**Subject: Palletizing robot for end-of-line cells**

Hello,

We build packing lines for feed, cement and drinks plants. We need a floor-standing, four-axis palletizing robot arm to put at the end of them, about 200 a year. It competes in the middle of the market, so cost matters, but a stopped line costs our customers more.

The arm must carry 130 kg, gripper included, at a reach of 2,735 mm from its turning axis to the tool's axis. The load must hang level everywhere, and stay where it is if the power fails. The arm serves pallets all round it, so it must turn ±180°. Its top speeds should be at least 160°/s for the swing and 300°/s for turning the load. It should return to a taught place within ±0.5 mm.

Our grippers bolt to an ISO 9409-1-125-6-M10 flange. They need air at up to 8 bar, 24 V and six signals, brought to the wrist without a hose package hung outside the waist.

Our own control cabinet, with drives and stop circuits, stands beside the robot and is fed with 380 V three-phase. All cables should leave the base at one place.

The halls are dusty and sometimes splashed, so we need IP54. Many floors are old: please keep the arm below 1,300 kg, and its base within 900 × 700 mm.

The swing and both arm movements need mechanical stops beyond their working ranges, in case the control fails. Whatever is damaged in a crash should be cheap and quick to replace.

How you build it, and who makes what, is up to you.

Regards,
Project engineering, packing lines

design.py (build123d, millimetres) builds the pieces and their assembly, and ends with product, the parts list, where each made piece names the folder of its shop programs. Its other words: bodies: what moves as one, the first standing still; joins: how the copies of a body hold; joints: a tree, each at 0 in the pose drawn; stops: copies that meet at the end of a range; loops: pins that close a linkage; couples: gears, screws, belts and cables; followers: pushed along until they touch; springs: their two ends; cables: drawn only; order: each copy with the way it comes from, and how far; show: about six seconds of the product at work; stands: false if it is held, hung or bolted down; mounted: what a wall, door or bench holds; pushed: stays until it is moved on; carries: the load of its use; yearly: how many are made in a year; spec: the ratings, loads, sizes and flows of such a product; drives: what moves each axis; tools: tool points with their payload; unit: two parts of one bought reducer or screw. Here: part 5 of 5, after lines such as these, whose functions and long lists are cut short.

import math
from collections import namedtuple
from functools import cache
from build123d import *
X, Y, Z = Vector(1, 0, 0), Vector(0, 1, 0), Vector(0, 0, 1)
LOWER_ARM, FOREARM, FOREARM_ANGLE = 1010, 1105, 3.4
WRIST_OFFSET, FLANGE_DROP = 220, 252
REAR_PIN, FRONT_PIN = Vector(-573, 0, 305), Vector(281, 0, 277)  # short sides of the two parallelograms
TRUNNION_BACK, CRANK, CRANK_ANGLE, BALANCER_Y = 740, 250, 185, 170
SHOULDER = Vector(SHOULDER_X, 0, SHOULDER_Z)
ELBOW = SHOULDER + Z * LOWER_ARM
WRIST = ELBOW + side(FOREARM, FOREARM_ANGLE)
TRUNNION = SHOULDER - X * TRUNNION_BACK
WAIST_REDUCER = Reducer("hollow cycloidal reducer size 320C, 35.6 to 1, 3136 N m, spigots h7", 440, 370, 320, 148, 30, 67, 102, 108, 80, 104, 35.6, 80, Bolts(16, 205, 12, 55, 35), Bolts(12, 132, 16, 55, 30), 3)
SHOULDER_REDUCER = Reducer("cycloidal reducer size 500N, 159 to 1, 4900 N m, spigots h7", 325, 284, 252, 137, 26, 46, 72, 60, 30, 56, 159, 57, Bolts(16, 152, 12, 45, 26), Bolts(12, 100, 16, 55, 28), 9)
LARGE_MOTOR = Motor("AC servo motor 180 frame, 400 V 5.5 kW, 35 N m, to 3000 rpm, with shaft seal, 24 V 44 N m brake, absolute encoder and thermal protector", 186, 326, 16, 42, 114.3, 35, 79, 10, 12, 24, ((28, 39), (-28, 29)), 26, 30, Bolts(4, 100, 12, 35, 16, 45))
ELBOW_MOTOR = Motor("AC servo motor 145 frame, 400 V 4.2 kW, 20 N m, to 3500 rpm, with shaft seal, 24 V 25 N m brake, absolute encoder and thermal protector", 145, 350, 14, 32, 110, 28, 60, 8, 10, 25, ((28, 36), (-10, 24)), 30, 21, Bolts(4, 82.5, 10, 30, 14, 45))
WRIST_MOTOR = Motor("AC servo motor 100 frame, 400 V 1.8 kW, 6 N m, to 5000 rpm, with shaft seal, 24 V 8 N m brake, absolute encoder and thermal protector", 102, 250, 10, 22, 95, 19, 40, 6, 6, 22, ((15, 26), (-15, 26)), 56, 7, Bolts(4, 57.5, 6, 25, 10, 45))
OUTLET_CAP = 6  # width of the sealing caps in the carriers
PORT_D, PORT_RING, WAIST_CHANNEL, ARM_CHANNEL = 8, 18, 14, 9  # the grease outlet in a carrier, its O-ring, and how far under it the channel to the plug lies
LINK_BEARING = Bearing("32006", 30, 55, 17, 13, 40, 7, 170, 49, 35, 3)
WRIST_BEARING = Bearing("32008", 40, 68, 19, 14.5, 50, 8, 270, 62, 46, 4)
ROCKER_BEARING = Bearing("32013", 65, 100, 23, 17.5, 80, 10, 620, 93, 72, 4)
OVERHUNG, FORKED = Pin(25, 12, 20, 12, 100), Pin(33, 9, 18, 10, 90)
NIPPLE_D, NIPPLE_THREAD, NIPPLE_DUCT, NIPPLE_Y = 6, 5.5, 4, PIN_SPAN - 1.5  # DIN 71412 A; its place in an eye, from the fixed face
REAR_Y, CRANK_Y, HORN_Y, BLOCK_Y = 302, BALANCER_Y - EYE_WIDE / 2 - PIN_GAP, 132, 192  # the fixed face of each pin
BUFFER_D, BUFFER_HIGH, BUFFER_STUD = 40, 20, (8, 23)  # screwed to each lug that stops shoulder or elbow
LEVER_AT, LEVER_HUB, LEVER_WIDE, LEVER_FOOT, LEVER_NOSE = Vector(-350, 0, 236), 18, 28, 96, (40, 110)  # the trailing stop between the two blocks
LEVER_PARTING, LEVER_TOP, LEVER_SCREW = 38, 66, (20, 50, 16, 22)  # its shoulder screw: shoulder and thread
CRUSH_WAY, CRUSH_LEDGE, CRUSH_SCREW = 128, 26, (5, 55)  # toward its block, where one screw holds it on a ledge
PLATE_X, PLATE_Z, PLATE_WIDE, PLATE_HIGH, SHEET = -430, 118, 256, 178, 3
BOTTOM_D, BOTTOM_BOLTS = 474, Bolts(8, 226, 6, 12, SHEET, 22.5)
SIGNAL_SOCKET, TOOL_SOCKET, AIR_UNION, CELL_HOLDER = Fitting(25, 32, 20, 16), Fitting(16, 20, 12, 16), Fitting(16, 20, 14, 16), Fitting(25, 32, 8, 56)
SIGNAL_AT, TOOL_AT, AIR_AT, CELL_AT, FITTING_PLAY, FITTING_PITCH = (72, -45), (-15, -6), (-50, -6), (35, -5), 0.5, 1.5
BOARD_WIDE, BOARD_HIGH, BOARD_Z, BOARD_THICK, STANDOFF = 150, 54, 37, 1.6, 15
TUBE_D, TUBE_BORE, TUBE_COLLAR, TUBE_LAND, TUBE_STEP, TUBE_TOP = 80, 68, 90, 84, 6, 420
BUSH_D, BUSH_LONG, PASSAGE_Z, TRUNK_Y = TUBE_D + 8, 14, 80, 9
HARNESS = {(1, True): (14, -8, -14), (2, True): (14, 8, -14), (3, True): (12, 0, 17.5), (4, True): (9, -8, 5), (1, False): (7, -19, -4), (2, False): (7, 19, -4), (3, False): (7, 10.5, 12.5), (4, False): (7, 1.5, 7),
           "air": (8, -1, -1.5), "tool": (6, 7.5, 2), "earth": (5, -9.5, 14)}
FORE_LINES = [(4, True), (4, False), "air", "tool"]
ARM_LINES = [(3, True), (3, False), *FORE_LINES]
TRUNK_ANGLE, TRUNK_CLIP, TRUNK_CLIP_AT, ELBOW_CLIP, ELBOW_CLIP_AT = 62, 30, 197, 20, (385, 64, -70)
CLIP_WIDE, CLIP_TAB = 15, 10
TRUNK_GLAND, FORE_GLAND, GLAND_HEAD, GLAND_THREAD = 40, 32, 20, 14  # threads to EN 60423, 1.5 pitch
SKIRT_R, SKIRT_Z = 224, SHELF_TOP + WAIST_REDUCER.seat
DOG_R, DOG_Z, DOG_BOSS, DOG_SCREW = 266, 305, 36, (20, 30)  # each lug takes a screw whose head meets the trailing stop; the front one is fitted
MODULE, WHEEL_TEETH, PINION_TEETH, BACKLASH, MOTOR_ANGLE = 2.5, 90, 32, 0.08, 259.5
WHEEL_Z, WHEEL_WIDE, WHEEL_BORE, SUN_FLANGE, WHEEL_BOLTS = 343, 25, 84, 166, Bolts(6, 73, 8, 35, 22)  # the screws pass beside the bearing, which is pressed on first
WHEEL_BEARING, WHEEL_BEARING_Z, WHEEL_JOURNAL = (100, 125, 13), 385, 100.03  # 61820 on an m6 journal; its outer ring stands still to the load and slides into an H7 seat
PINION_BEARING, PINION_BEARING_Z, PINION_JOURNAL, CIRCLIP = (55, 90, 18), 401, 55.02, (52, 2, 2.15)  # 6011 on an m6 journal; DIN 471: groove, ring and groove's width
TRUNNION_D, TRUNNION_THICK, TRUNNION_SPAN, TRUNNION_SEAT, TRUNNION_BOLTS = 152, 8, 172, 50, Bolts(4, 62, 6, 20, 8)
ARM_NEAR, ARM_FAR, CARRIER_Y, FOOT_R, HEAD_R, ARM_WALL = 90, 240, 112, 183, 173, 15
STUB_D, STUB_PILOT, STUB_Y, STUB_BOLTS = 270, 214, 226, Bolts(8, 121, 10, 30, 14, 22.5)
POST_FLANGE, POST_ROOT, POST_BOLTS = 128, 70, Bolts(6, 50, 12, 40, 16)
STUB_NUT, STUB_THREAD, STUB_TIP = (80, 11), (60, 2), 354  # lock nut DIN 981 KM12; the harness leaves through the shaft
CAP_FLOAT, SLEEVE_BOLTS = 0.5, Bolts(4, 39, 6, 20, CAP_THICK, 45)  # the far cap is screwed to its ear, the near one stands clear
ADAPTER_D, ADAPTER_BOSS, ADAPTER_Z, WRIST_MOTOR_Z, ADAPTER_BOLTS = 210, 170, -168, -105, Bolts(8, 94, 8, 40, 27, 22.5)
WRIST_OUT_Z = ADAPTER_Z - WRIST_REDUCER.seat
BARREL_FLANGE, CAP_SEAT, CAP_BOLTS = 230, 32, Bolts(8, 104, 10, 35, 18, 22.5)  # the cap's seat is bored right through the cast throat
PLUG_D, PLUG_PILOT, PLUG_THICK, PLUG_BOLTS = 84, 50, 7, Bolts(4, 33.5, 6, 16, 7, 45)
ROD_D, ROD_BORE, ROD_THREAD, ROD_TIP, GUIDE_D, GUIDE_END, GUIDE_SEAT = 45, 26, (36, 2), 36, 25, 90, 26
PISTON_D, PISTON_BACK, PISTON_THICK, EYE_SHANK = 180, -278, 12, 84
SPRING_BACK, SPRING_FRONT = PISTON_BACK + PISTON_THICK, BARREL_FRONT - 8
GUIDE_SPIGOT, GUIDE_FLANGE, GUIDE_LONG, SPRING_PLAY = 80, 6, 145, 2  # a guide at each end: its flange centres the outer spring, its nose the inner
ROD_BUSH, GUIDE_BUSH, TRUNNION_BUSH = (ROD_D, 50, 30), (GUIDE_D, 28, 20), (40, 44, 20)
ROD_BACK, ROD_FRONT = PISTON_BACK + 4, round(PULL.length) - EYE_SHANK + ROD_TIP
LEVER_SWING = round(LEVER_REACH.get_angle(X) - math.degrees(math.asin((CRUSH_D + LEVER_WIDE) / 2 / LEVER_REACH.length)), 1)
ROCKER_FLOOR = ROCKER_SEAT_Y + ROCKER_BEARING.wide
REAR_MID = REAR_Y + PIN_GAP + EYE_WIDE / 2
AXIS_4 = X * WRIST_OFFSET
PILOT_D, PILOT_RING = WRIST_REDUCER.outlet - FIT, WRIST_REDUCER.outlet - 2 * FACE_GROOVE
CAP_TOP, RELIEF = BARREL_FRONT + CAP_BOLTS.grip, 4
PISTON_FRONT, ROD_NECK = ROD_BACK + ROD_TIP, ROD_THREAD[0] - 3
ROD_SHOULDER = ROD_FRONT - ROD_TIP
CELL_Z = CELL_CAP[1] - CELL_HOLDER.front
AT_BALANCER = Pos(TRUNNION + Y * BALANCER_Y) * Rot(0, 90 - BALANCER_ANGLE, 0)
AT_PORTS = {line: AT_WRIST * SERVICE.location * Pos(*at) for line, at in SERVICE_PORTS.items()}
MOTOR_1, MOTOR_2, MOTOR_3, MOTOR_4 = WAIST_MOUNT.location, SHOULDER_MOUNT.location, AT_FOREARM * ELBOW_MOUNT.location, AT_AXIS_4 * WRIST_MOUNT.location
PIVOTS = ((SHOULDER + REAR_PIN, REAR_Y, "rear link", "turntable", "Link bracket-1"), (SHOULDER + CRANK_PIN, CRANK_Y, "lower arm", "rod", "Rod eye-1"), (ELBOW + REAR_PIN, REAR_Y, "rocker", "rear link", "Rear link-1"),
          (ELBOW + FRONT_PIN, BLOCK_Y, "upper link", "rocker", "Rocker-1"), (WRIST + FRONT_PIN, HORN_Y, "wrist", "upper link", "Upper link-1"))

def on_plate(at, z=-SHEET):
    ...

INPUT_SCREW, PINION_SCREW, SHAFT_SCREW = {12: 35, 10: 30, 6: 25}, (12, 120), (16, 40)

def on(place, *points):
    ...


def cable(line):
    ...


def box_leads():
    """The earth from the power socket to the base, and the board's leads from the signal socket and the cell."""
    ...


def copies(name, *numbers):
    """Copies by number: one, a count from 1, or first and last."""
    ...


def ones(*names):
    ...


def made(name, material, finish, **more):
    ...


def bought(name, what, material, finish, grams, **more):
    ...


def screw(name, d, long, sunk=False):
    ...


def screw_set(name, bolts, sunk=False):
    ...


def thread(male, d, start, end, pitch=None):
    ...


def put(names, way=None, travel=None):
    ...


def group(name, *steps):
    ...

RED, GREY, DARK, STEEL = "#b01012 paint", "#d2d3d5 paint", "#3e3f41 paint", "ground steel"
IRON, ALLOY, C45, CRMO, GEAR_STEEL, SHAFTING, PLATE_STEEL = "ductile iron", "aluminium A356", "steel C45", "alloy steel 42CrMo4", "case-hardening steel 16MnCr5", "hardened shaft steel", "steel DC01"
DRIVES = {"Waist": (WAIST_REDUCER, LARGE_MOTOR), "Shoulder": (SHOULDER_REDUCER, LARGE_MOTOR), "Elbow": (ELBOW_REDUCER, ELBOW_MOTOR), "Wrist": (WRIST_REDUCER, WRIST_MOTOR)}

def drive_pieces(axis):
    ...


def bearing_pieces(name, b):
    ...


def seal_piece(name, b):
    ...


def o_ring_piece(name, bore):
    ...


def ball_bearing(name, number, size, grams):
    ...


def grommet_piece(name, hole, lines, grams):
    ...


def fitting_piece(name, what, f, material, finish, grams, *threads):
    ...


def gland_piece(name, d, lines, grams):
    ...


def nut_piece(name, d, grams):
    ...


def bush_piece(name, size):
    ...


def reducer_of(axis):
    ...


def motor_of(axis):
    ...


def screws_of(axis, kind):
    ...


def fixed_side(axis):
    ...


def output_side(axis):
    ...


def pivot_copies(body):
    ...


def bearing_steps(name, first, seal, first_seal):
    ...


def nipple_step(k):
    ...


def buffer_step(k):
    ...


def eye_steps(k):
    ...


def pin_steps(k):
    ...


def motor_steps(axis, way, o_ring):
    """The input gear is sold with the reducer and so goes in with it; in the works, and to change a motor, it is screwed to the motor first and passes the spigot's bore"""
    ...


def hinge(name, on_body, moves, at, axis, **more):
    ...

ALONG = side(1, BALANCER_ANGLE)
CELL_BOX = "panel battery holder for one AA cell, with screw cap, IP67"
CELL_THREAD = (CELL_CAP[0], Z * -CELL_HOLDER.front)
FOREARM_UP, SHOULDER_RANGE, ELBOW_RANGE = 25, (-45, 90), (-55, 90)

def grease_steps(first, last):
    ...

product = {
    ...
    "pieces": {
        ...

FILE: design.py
        **made("Piston", C45, "blackened steel", threads=[thread(False, ROD_THREAD[0], Z * PISTON_BACK, Z * PISTON_FRONT, ROD_THREAD[1])]),
        **made("Piston rod", SHAFTING, STEEL, threads=[thread(True, ROD_THREAD[0], Z * a, Z * b, ROD_THREAD[1]) for a, b in ((ROD_BACK, PISTON_FRONT - RELIEF), (ROD_FRONT, ROD_SHOULDER + RELIEF))]),
        **made("Link ring", C45, STEEL), **made("Rocker ring", C45, STEEL), **made("Wrist ring", C45, STEEL), **made("Plate gasket", "foam", "black rubber"),
        **made("Outer spring", "spring steel", "blackened steel"), **made("Inner spring", "spring steel", "blackened steel"),
        **{name: piece for axis in DRIVES for name, piece in drive_pieces(axis).items()},
        **bearing_pieces("Link", LINK_BEARING), **bearing_pieces("Wrist", WRIST_BEARING), **bearing_pieces("Rocker", ROCKER_BEARING),
        **seal_piece("Link seal", LINK_BEARING), **seal_piece("Wrist seal", WRIST_BEARING), **seal_piece("Large seal", ROCKER_BEARING),
        **ball_bearing("Gear bearing", "61820 C3", WHEEL_BEARING, 310), **ball_bearing("Pinion bearing", "6011 C3", PINION_BEARING, 390),
        **bought("Pinion circlip", f"circlip DIN471 {PINION_BEARING[0]} x {CIRCLIP[1]}", "spring steel", "blackened steel", 11, flexible=True),
        **bush_piece("Trunnion bush", TRUNNION_BUSH), **bush_piece("Rod bush", ROD_BUSH), **bush_piece("Guide bush", GUIDE_BUSH),
        **gland_piece("Foot gland", TRUNK_GLAND, [*ARM_LINES, "earth"], 60), **gland_piece("Head gland", TRUNK_GLAND, ARM_LINES, 60), **gland_piece("Inlet gland", FORE_GLAND, FORE_LINES, 42), **gland_piece("Outlet gland", FORE_GLAND, FORE_LINES, 42),
        **nut_piece("Foot gland nut", TRUNK_GLAND, 24), **nut_piece("Cover gland nut", FORE_GLAND, 12),
        **bought("Stub nut", "shaft lock nut DIN 981 KM12, M{}x{}".format(*STUB_THREAD), "steel", "blackened steel", 160, threads=[thread(False, STUB_THREAD[0], Z * 0, Z * STUB_NUT[1], STUB_THREAD[1])]),
        **bought("Stop buffer", "polyurethane stop buffer {} x {}, 90 Shore A, on a steel plate with stud M{} x {}".format(BUFFER_D, BUFFER_HIGH, *BUFFER_STUD), "rubber", "black rubber", 55, threads=[thread(True, BUFFER_STUD[0], Z * 0, Z * -BUFFER_STUD[1])]),
        **bought("Grease nipple", "cone-head lubricating nipple DIN 71412, taper thread M6 x 1", "steel", "zinc steel", 3, threads=[thread(True, NIPPLE_D, Z * 0, Z * NIPPLE_THREAD)]),
        **bought("Tube grommet", "rubber cable bush, hole 68, bore 64", "rubber NBR", "black rubber", 11),
        **o_ring_piece("Tube O-ring", TUBE_LAND), **o_ring_piece("Large motor O-ring", LARGE_MOTOR.spigot), **o_ring_piece("Elbow motor O-ring", ELBOW_MOTOR.spigot), **o_ring_piece("Wrist motor O-ring", WRIST_MOTOR.spigot),
        **o_ring_piece("Port O-ring", PORT_RING), **o_ring_piece("Flange O-ring", PILOT_RING),
        **bought("Outlet cap", f"rubber-cased sealing cap {SHOULDER_REDUCER.outlet} x {OUTLET_CAP} NBR", "rubber NBR", "black rubber", 3),
        **grommet_piece("Box bush", BUSH_D, HARNESS, 120), **grommet_piece("Harness bush", BUSH_D, HARNESS, 120),
        **bought("Trunk clip", f"rubber-lined cable P-clip DIN 3016, D{TRUNK_CLIP}, band {CLIP_WIDE}", "steel", "zinc steel", 25), **bought("Elbow clip", f"rubber-lined cable P-clip DIN 3016, D{ELBOW_CLIP}, band {CLIP_WIDE}", "steel", "zinc steel", 18),
        **bought("Earth lug", "serrated ring cable lug M6, 6 mm2", "copper", "nickel", 3),
        **bought("Grease plug", "screw plug DIN906 M10x1", "steel", "zinc steel", 4, threads=[thread(True, 10, Z * 1, Z * 9, 1)]),
        **bought("Power socket", "heavy rectangular connector size 24B, coded bulkhead housing with gasket, IP65; crimp modules: 9 contacts 690 V 70 A, 6 of 500 V 16 A, 17 of 160 V 10 A, and earth", "aluminium", "grey paint", 420),
        **fitting_piece("Panel socket", "keyed screened signal socket M23, 17 contacts 160 V 7 A, M25 panel thread, IP67", SIGNAL_SOCKET, "zinc", "nickel", 60),
        **fitting_piece("Tool socket", "keyed panel socket M12, 8 contacts 30 V 2 A, M16 panel thread, IP67", TOOL_SOCKET, "brass", "nickel", 22),
        **fitting_piece("Air union", "push-in bulkhead union for 8 mm hose, M16 panel thread, 10 bar", AIR_UNION, "brass", "nickel", 28),
        **fitting_piece("Cell holder", CELL_BOX, CELL_HOLDER, "PA6-GF30", "black plastic", 24, thread(False, *CELL_THREAD, Z * (CELL_Z + 2), 1)),
        **bought("Cell cap", CELL_BOX, "PA6-GF30", "black plastic", 7, threads=[thread(True, *CELL_THREAD, Z * CELL_Z, 1)]),
        **bought("Backup cell", "primary lithium cell ER14505, AA, 3.6 V 2.6 Ah", "steel", "steel", 18),
        **bought("Lever screw", "shoulder screw ISO7379 {} x {}, M{}".format(*LEVER_SCREW), "steel", "blackened steel", 220, threads=[thread(True, LEVER_SCREW[2], Z * -LEVER_SCREW[3], Z * 0)]),
        **nut_piece("Socket nut", SIGNAL_SOCKET.d, 8), **nut_piece("Fitting nut", AIR_UNION.d, 5),
        **bought("Standoff", "hexagon standoff M3 x 15, tapped through", "brass", "brass", 2, threads=[thread(False, 3, Z * 0, Z * STANDOFF)]),
        "Dowel": {"bought": "ISO2338 10x24"}, **screw_set("Cover screw", BOTTOM_BOLTS), **screw("Board screw", 3, 8), **screw_set("Gear screw", WHEEL_BOLTS), **screw("Bracket screw", 16, 55),
        "Trunnion screw": {**screw_set("", TRUNNION_BOLTS, True)[""], "finish": GREY}, **screw_set("Stub screw", STUB_BOLTS), **screw("Pin screw", OVERHUNG.d, OVERHUNG.long), **screw("Fork screw", FORKED.d, FORKED.long), **screw("Shaft screw", *SHAFT_SCREW),
        **screw_set("Adapter screw", ADAPTER_BOLTS, True), **screw_set("Cap screw", CAP_BOLTS), **screw_set("Plug screw", PLUG_BOLTS, True),
        **screw_set("Sleeve screw", SLEEVE_BOLTS), **screw("Socket screw", 4, 12), **screw("Stop dog", *DOG_SCREW), **screw("Tube screw", *CRUSH_SCREW), **screw_set("Post screw", POST_BOLTS),
    },
    "bodies": {
        "base": ones("Base"),
        "stop lever": ones("Stop lever"),
        "turntable": [*ones("Turntable", "Link bracket", "Large seal", "Gear bearing outer ring", "Pinion bearing outer ring", "Stop dog"), *fixed_side("Waist"), *fixed_side("Shoulder"), *copies("Bracket screw", 6), *copies("Dowel", 5, 6), *copies("Trunnion", 2),
                      *copies("Trunnion screw", 8), *copies("Grease plug", 4), *copies("Large motor O-ring", 2), "Harness bush-1", "Trunk clip-1", "Cover screw-21", *copies("Stop buffer", 2), *pivot_copies("turntable")],
        "centre gear": [*ones("Centre gear", "Waist input gear", "Gear bearing inner ring"), *copies("Gear screw", 6)],
        "waist rotor": ones("Waist motor rotor", "Waist pinion", "Waist input screw", "Pinion bearing inner ring", "Pinion circlip"),
        **{f"{axis.lower()} rotor": ones(f"{axis} motor rotor", f"{axis} input gear", f"{axis} input screw") for axis in ("Shoulder", "Elbow", "Wrist")},
        "lower arm": [*ones("Lower arm", "Foot cover", "Stub shaft", "Rocker ring", "End plate", "Stub nut"), *copies("Outlet cap", 2), *output_side("Shoulder"), *output_side("Elbow"), *copies("Dowel", 2, 3), *copies("Cover screw", 15, 20),
                      *ones("Foot gland", "Foot gland nut", "Head gland"), "Earth lug-3", "Cover screw-25", *copies("Port O-ring", 2, 3), *copies("Grease plug", 10, 11),
                      *copies("Stub screw", STUB_BOLTS.n), *copies("Rocker bearing cone", 2), *pivot_copies("lower arm")],
        "forearm": [*ones("Forearm", "Elbow motor O-ring", "Elbow clip", "Inlet gland", "Outlet gland", "Stop post"), *copies("Forearm cover", 2), *copies("Cover gland nut", 2), "Cover screw-22", *copies("Cover screw", 26, 33),
                    *copies("Post screw", POST_BOLTS.n), "Stop sleeve-1", "Trunk clip-2", "Cover screw-36", "Stop buffer-3", "Grease nipple-7",
                    *fixed_side("Elbow"), *copies("Grease plug", 5, 6), *copies("Wrist bearing cup", 2), *copies("Wrist seal", 2)],
        "rocker": [*ones("Rocker"), *copies("Rocker bearing cup", 2), *copies("Large seal", 2, 3), "Grease nipple-6", *pivot_copies("rocker")],
        "rear link": [*ones("Rear link"), *pivot_copies("rear link")],
        "upper link": [*ones("Upper link"), *pivot_copies("upper link")],
        "wrist": [*ones("Wrist cradle", "Wrist shaft", "Wrist sleeve", "Wrist ring", "Shaft screw", "Motor adapter", "Wrist motor O-ring"), *copies("Adapter screw", 8), *fixed_side("Wrist"), *copies("Grease plug", 7, 8), *copies("Wrist bearing cone", 2),
                  *pivot_copies("wrist"), *copies("Sleeve screw", 4), "Service plate-1", "Air union-2", "Tool socket-2", *copies("Fitting nut", 3, 4), *copies("Cover screw", 34, 35), "Inlet gland-2"],
        "flange": [*ones("Tool flange", "Flange O-ring"), *output_side("Wrist"), "Dowel-4", "Grease plug-12"],
        "barrel": [*ones("Barrel", "Barrel cap", "Rod bush", "Rear plug", "Guide rod", "Outer spring", "Inner spring"), "Spring guide-2", *copies("Trunnion bush", 2), *copies("Cap screw", 8), *copies("Plug screw", 4)],
        "rod": [*ones("Piston rod", "Piston", "Guide bush", "Rod eye", "Spring guide"), *pivot_copies("rod")],
    },
    # Every screw, the stub shaft's nut and both ends of the piston rod are tightened with thread locker, which also seals the grease plugs and each screw that passes a wall;
    # the arms' covers lie on liquid gasket
    # Seals, caps and wrapped bushes are sold oversize for their seats, and drawn as fitted
    "joins": [[a, b, "press"] for a, b in [
        *[(f"{part}-{n}", piece) for k, (*_, piece) in enumerate(PIVOTS, 1) for n in (2 * k - 1, 2 * k) for part in ("Link bearing cup", "Link seal")],
        *[(name, "Forearm-1") for name in (*copies("Wrist bearing cup", 2), *copies("Wrist seal", 2))], *[(name, "Rocker-1") for name in (*copies("Rocker bearing cup", 2), *copies("Large seal", 2, 3))],
        *[(name, "Turntable-1") for name in ("Large seal-1", *copies("Dowel", 5, 6))], ("Gear bearing inner ring-1", "Centre gear-1"),
        *[(f"Dowel-{k}", f"{axis} reducer carrier-1") for k, axis in enumerate(DRIVES, 1)], ("Tube grommet-1", "Cable tube-1"),
        ("Pinion bearing inner ring-1", "Waist pinion-1"), ("Guide rod-1", "Rear plug-1"), ("Spring guide-1", "Piston-1"), ("Spring guide-2", "Barrel cap-1"),
        *[(name, "Barrel-1") for name in copies("Trunnion bush", 2)], ("Rod bush-1", "Barrel cap-1"), ("Guide bush-1", "Piston rod-1"),
        ("Box bush-1", "Base-1"), ("Harness bush-1", "Turntable-1"), ("Stop sleeve-1", "Stop post-1"),
        ("Outlet cap-1", "Shoulder reducer carrier-1"), ("Outlet cap-2", "Elbow reducer carrier-1")]] + [["Pinion circlip-1", "Waist pinion-1", "snap"]],
    # "after" is where the other of the two axes must stand for the forearm to keep its upper limit. The forearm's window is narrower than either range,
    # so the controller moves both axes for the last 10 and 20 degrees; an axis that is driven on alone ends on the stop sleeve
    # The buffers are met beyond the ranges: waist 182 degrees either way, shoulder -46 and 95, elbow -57 and 97
    "joints": [
        hinge("waist", "base", "turntable", Z * SKIRT_Z, Z, range=[-180, 180]),
        hinge("shoulder", "turntable", "lower arm", SHOULDER + Y * ARM_NEAR, Y, range=list(SHOULDER_RANGE), after={"elbow": SHOULDER_RANGE[0] + FOREARM_UP - FOREARM_ANGLE}),
        hinge("elbow", "lower arm", "forearm", ELBOW + Y * ARM_NEAR, -Y, range=[a - FOREARM_ANGLE for a in ELBOW_RANGE], after={"shoulder": ELBOW_RANGE[1] - FOREARM_UP}),
        hinge("wrist pivot", "forearm", "wrist", WRIST, Y),
        hinge("flange", "wrist", "flange", WRIST + AXIS_4 + Z * WRIST_OUT_Z, Z, range=[-360, 360]),
        hinge("rocker", "lower arm", "rocker", ELBOW + Y * ROCKER_FLOOR, Y),
        hinge("rear link", "turntable", "rear link", SHOULDER + REAR_PIN + Y * REAR_MID, Y),
        hinge("upper link", "rocker", "upper link", ELBOW + FRONT_PIN + Y * (BLOCK_Y + 32), Y),
        hinge("trunnions", "turntable", "barrel", TRUNNION + Y * BALANCER_Y, Y),
        {"name": "stroke", "type": "slide", "on": "barrel", "moves": "rod", "at": list(TRUNNION + Y * BALANCER_Y), "axis": list(ALONG)},
        hinge("centre gear", "turntable", "centre gear", Z * WHEEL_BEARING_Z, Z),
        hinge("stop lever", "base", "stop lever", LEVER_AT, Z, range=[-LEVER_SWING, LEVER_SWING]),
        *[hinge(f"{axis} rotor", body, f"{axis} rotor", place.position, way) for axis, body, place, way in
          (("waist", "turntable", MOTOR_1, Z), ("shoulder", "turntable", MOTOR_2, Y), ("elbow", "forearm", MOTOR_3, -Y), ("wrist", "wrist", MOTOR_4, Z))],
    ],
    "stops": [{"joint": "stop lever", "at": s * LEVER_SWING, "between": ["Stop lever-1", f"Crush tube-{k}"]} for k, s in enumerate((-1, 1), 1)],
    "followers": [{"joint": "stop lever", "between": ones("Stop lever", "Stop dog"), "pushed": True}],
    "loops": [{"between": [a, b], "at": list(at + Y * (y + 32)), "axis": list(Y)} for at, y, a, b, piece in (PIVOTS[1], PIVOTS[2], PIVOTS[4])],
    # The waist reducer's input gear stands on a bearing of its own in the carrier, which also carries the centre gear's weight; it isn't drawn
    "couples": [
        {"follows": "centre gear", "drive": "waist", "ratio": WAIST_REDUCER.ratio, "between": ones("Waist input gear", "Waist reducer crank"), "unit": True},
        {"follows": "waist rotor", "drive": "centre gear", "ratio": -WHEEL_TEETH / PINION_TEETH, "between": ones("Waist pinion", "Centre gear")},
        *[{"follows": f"{axis.lower()} rotor", "drive": joint, "ratio": sign * DRIVES[axis][0].ratio, "between": ones(f"{axis} input gear", f"{axis} reducer crank"), "unit": True}
          for axis, joint, sign in (("Shoulder", "shoulder", 1), ("Elbow", "elbow", -1), ("Wrist", "flange", 1))],
    ],
    "springs": [{"copy": name, "from": ["barrel", list(on(AT_BALANCER, (0, 0, SPRING_FRONT - seat))[0])], "to": ["rod", list(on(AT_BALANCER, (0, 0, SPRING_BACK + seat))[0])]}
                for name, seat in (("Outer spring-1", 0), ("Inner spring-1", GUIDE_FLANGE))],
    # Rated: the motor's torque x ratio x 0.8; peak: two and a half times that, within what the reducer bears
    # With 130 kg the elbow holds 2100 N m. The shoulder holds 6400 N m at full reach, of which the balancer takes 3600; at most 3500 is left to its drive, near 45 degrees,
    # and a stroke out loaded and back empty, at 3 rad/s2, asks 3500 rms
    # The speeds are each axis's highest; the controller lowers them with load and reach, so that torques stay within rating and a stop on the brakes alone ends inside the range
    "drives": [{"joint": joint, "by": ones(f"{axis} motor stator", f"{axis} motor rotor"), "rated": rated, "peak": peak, "speed": speed, "brake": True}
               for axis, joint, rated, peak, speed in (("Waist", "waist", 2800, 7000, 178), ("Shoulder", "shoulder", 4450, 11100, 112), ("Elbow", "elbow", 2960, 7400, 105), ("Wrist", "flange", 270, 680, 340))],
    "tools": [{"on": "Tool flange-1", "at": list(WRIST + AXIS_4 - Z * FLANGE_DROP), "payload_kg": 130}],
    # Supply, from the controller's cabinet (380 V, three phases), which is left out:
    #   motor rails: four servo drives, 400 V; 17 A rated and 42 A peak for axes 1 and 2 (4 x 4 mm2) and 12 and 30 A for axis 3 (4 x 2.5) by the 70 A contacts of Power socket-1,
    #     5 and 13 A for axis 4 (4 x 1) by its 16 A contacts, and the four thick cables
    #   brake rail: 24 V 4 A, one safety output for each brake, by eight of its 10 A contacts and a pair in that motor's thick cable
    #   thermal protectors: each to its drive's trip input, by eight more of those contacts and a second pair in the thick cable
    #   earth: from Power socket-1 by a green lead to the base, from there by the other to the lower arm, and by a core in each thick cable to that motor's frame and the link that it is screwed to
    #   encoder rail: 5 V 1 A and a screened data pair for each axis, by Panel socket-1, the encoder board and the four thin cables; the board's screen plane joins the screens to the plate
    #   backup: the 3.6 V cell keeps the turn counts, through the board's fuse; it is changed from outside, under the holder's cap
    #   gripper: 24 V 2 A and six signals from Tool socket-1 to Tool socket-2 at the wrist, and air to 8 bar from Air union-1 to Air union-2
    #   stop: the two-channel stop, gate and enabling circuit in the cabinet has the drives brake at peak torque, then cuts them and the brake rail, so that all four brakes close (stop category 1)
    # The cabinet fuses each rail. The motors' plugs pass every opening and gland nut once the split bush or gland is out
    # The cables are torsion grade, 360 degrees a metre, and twist 180 degrees either way over the 560 mm between the two harness bushes, and 73 over the 380 of the elbow's arch
    "cables": [*map(cable, HARNESS), *box_leads()],
    # The base is on a stand that is open below. Each dowel is pressed into its carrier, and each ball bearing onto its gear, on the bench. The balancer's cap is drawn down on its springs under a press
    "order": [
        put(ones("Base")), put(ones("Port O-ring"), Z, 120), *grease_steps(9, 9), put(ones("Stop lever"), Z, 80), put(ones("Lever screw"), Z, 90), put(copies("Crush tube", 2), Z, 60), put(copies("Tube screw", 2), Z, 70),
        group("cable tube", put(ones("Cable tube")), put(ones("Tube O-ring"), Z, 260)),
        group("centre gear", put(ones("Centre gear")), put(ones("Gear bearing outer ring", "Gear bearing inner ring"), Z, 30)),
        group("waist gearing", put(reducer_of("Waist")), put(ones("Dowel"), -Z, 30), put(["@centre gear"], Z, 40), put(copies("Gear screw", 6), Z, 70), put(["@cable tube"], -Z, 300)),
        group("turntable", put(ones("Turntable")), put(ones("Large seal"), -Z, 160), put(["@waist gearing"], -Z, 200),
              put(screws_of("Waist", "case"), -Z, 130), *grease_steps(1, 4), put(copies("Dowel", 5, 6), Y, 30), put(ones("Stop dog"), -Z, 40), buffer_step(1), buffer_step(2)),

        put(["@turntable"], Z, 200), put(ones("Tube grommet"), Z, 40), put(["Harness bush-1"], Z, 20), put(ones("Trunk clip"), Z, 20), put(["Cover screw-21"], Z, 30),
        put(screws_of("Waist", "carrier"), -Z, 190),
        group("pinion", put(ones("Waist pinion")), put(ones("Pinion bearing outer ring", "Pinion bearing inner ring"), Z, 110), put(ones("Pinion circlip"), Z, 95)),
        group("waist motor", put(motor_of("Waist")), put(["@pinion"], -Z, 90), put(ones("Waist input screw"), -Z, 130)),
        put(["Large motor O-ring-1"], Z, 20), put(["@waist motor"], Z, 220), put(screws_of("Waist", "motor"), Z, 400),
        *[group(f"{axis.lower()} reducer", put(reducer_of(axis)), put([f"Dowel-{k}"], way, 30)) for k, axis, way in ((2, "Shoulder", Y), (3, "Elbow", Y), (4, "Wrist", -Z))],
        put(["@shoulder reducer"], Y, 150), put(screws_of("Shoulder", "case"), Y, 110), *motor_steps("Shoulder", -Y, "Large motor O-ring-2"), put(ones("Outlet cap"), Y, 30),
        group("lower arm", put(ones("Lower arm")), put(copies("Port O-ring", 2, 3), -Y, 40), *grease_steps(10, 11),
              put(["Earth lug-3"], Y, 120), put(["Cover screw-25"], Y, 130)),
        put(["@lower arm"], Y, 60), put(screws_of("Shoulder", "carrier"), Y, 170),
        group("foot cover", put(ones("Foot cover")), put(ones("Foot gland"), Y, 30), put(ones("Foot gland nut"), -Y, 30)), put(["@foot cover"], Y, 30), put(copies("Cover screw", 15, 20), Y, 30),
        *[group(f"{way.lower()} cover", put([f"Forearm cover-{k}"]), put(ones(f"{way} gland"), Y, 30), put([f"Cover gland nut-{k}"], -Y, 30)) for k, way in enumerate(("Inlet", "Outlet"), 1)],
        group("forearm", put(ones("Forearm")), put(["@elbow reducer"], Y, 170), put(screws_of("Elbow", "case"), Y, 110), *motor_steps("Elbow", -Y, "Elbow motor O-ring-1"), put(["Outlet cap-2"], Y, 30),
              put(["@inlet cover"], Y, 30), put(["@outlet cover"], Y, 30), put(copies("Cover screw", 26, 33), Y, 30),
              put(ones("Elbow clip"), Y, 20), put(["Cover screw-22"], Y, 30), buffer_step(3), nipple_step(7),
              *grease_steps(5, 6), *bearing_steps("Wrist", 1, "Wrist seal", 1)),
        put(["@forearm"], -Y, 100), put(screws_of("Elbow", "carrier"), Y, 170), put(ones("Stub shaft"), Y, 40), put(copies("Stub screw", 8), Y, 120),
        group("rocker", put(ones("Rocker")), *bearing_steps("Rocker", 1, "Large seal", 2), nipple_step(6), *eye_steps(4)),
        put(["@rocker"], Y, 160), put(ones("End plate"), Y, 30), put(ones("Stub nut"), Y, 30), put(ones("Head gland"), Y, 30),
        put(ones("Stop post"), Y, 40), put(copies("Post screw", POST_BOLTS.n), Y, 60), put(ones("Stop sleeve"), Y, 240), put(["Trunk clip-2"], Y, 20), put(["Cover screw-36"], Y, 30),
        group("flange", put(ones("Tool flange")), put(ones("Flange O-ring"), Z, 20), *grease_steps(12, 12)),
        group("service plate", put(ones("Service plate")), put(["Air union-2", "Tool socket-2"], Y, 30), put(copies("Fitting nut", 3, 4), -Y, 30)),
        group("wrist", put(ones("Wrist cradle")), put(ones("Motor adapter"), -Z, 60), put(copies("Adapter screw", 8), -Z, 60), *grease_steps(7, 8), put(["@wrist reducer"], -Z, 80), put(screws_of("Wrist", "case"), -Z, 60),
              *motor_steps("Wrist", Z, "Wrist motor O-ring-1"), put(["@flange"], -Z, 30), put(screws_of("Wrist", "carrier"), -Z, 80),
              put(["@service plate"], Y, 40), put(copies("Cover screw", 34, 35), Y, 30), put(["Inlet gland-2"], Y, 30)),
        put(["@wrist"], X, 200), put(ones("Wrist shaft"), -Y, 240), put(ones("Wrist sleeve"), Y, 80), put(ones("Shaft screw"), Y, 60), put(copies("Sleeve screw", 4), Y, 40),
        group("upper link", put(ones("Upper link")), *eye_steps(5)), put(["@upper link"], Z, 150), *pin_steps(4), *pin_steps(5),
        group("bracket", put(ones("Link bracket")), *eye_steps(1)), put(["@bracket"], Y, 50), put(copies("Bracket screw", 6), Y, 70),
        group("rear link", put(ones("Rear link")), *eye_steps(3)), put(["@rear link"], Z, 130), *pin_steps(1), *pin_steps(3),
        group("guide", put(ones("Rear plug")), put(ones("Guide rod"), ALONG, 40)),
        group("piston", put(ones("Piston rod")), put(ones("Guide bush"), -ALONG, 30), put(ones("Piston"), -ALONG, 50), put(ones("Spring guide"), ALONG, 740)),
        group("cap", put(ones("Barrel cap")), put(ones("Rod bush"), ALONG, 40), put(["Spring guide-2"], -ALONG, 40)),
        group("rod eye", put(ones("Rod eye")), *eye_steps(2)),
        group("balancer", put(ones("Barrel")), put(ones("Trunnion bush"), -Y, 30), put(["Trunnion bush-2"], Y, 30), put(["@guide"], -ALONG, 420), put(copies("Plug screw", 4), -ALONG, 30), put(["@piston"], ALONG, 680),
              put(ones("Outer spring"), ALONG, 740), put(ones("Inner spring"), ALONG, 740), put(["@cap"], ALONG, 300), put(copies("Cap screw", 8), ALONG, 120), put(["@rod eye"], ALONG, 50)),
        put(["@balancer"], -ALONG, 700), put(ones("Trunnion"), -Y, 90), put(copies("Trunnion screw", 4), -Y, 40), put(["Trunnion-2"], Y, 90), put(copies("Trunnion screw", 5, 8), Y, 40), *pin_steps(2),
        group("connector plate", put(ones("Connector plate")), put(ones("Power socket"), -X, 40), put(copies("Socket screw", 4), -X, 40), put(ones("Panel socket", "Cell holder", "Tool socket", "Air union"), -X, 70),
              put([*copies("Socket nut", 2), *copies("Fitting nut", 2)], X, 70), put(copies("Standoff", 4), X, 20), put(copies("Board screw", 4), -X, 20),
              put(ones("Encoder board"), X, 20), put(copies("Board screw", 5, 8), X, 20)),
        {"put": ["Box bush-1"], "path": [[-40, 0, 0], [0, 0, PLATE_Z - PASSAGE_Z], [-200, 0, 0]]}, put(copies("Earth lug", 2), -X, 60), put(copies("Cover screw", 23, 24), -X, 70), put(ones("Plate gasket"), -X, 40),
        put(["@connector plate"], -X, 100), put(copies("Cover screw", 9, 14), -X, 50), put(ones("Backup cell"), -X, 90), put(ones("Cell cap"), -X, 40),
        put(ones("Bottom cover"), -Z, 30), put(copies("Cover screw", 8), -Z, 40),
    ],
    "show": [{"move": {"waist": -50, "shoulder": 45, "elbow": -15}, "seconds": 1.3}, {"move": {"shoulder": 5, "elbow": -5}, "seconds": 1}, {"move": {"waist": 130, "flange": 180}, "seconds": 1.7},
             {"move": {"shoulder": 70, "elbow": 35}, "seconds": 1.2}, {"move": {"waist": 0, "shoulder": 0, "elbow": 0, "flange": 0}, "seconds": 1.6}],
    "carries": [{"on": ones("Tool flange"), "newtons": 1275}],
    "stands": False,
    "mounted": ones("Base"),
    "spec": {"grams": 1160000, "volts": 380, "ip": 54, "mates": [["Tool flange-1", "PCD 125"]],
             "flows": [{"of": "air", "bar": 8, "bore": 5, **{end: list(on(at, (0, 0, z))[0]) for end, z in (("in", -6), ("out", AIR_UNION.long))}} for at in (on_plate(AIR_AT), AT_PORTS["air"])]},  # the hose between the unions is among the cables
}
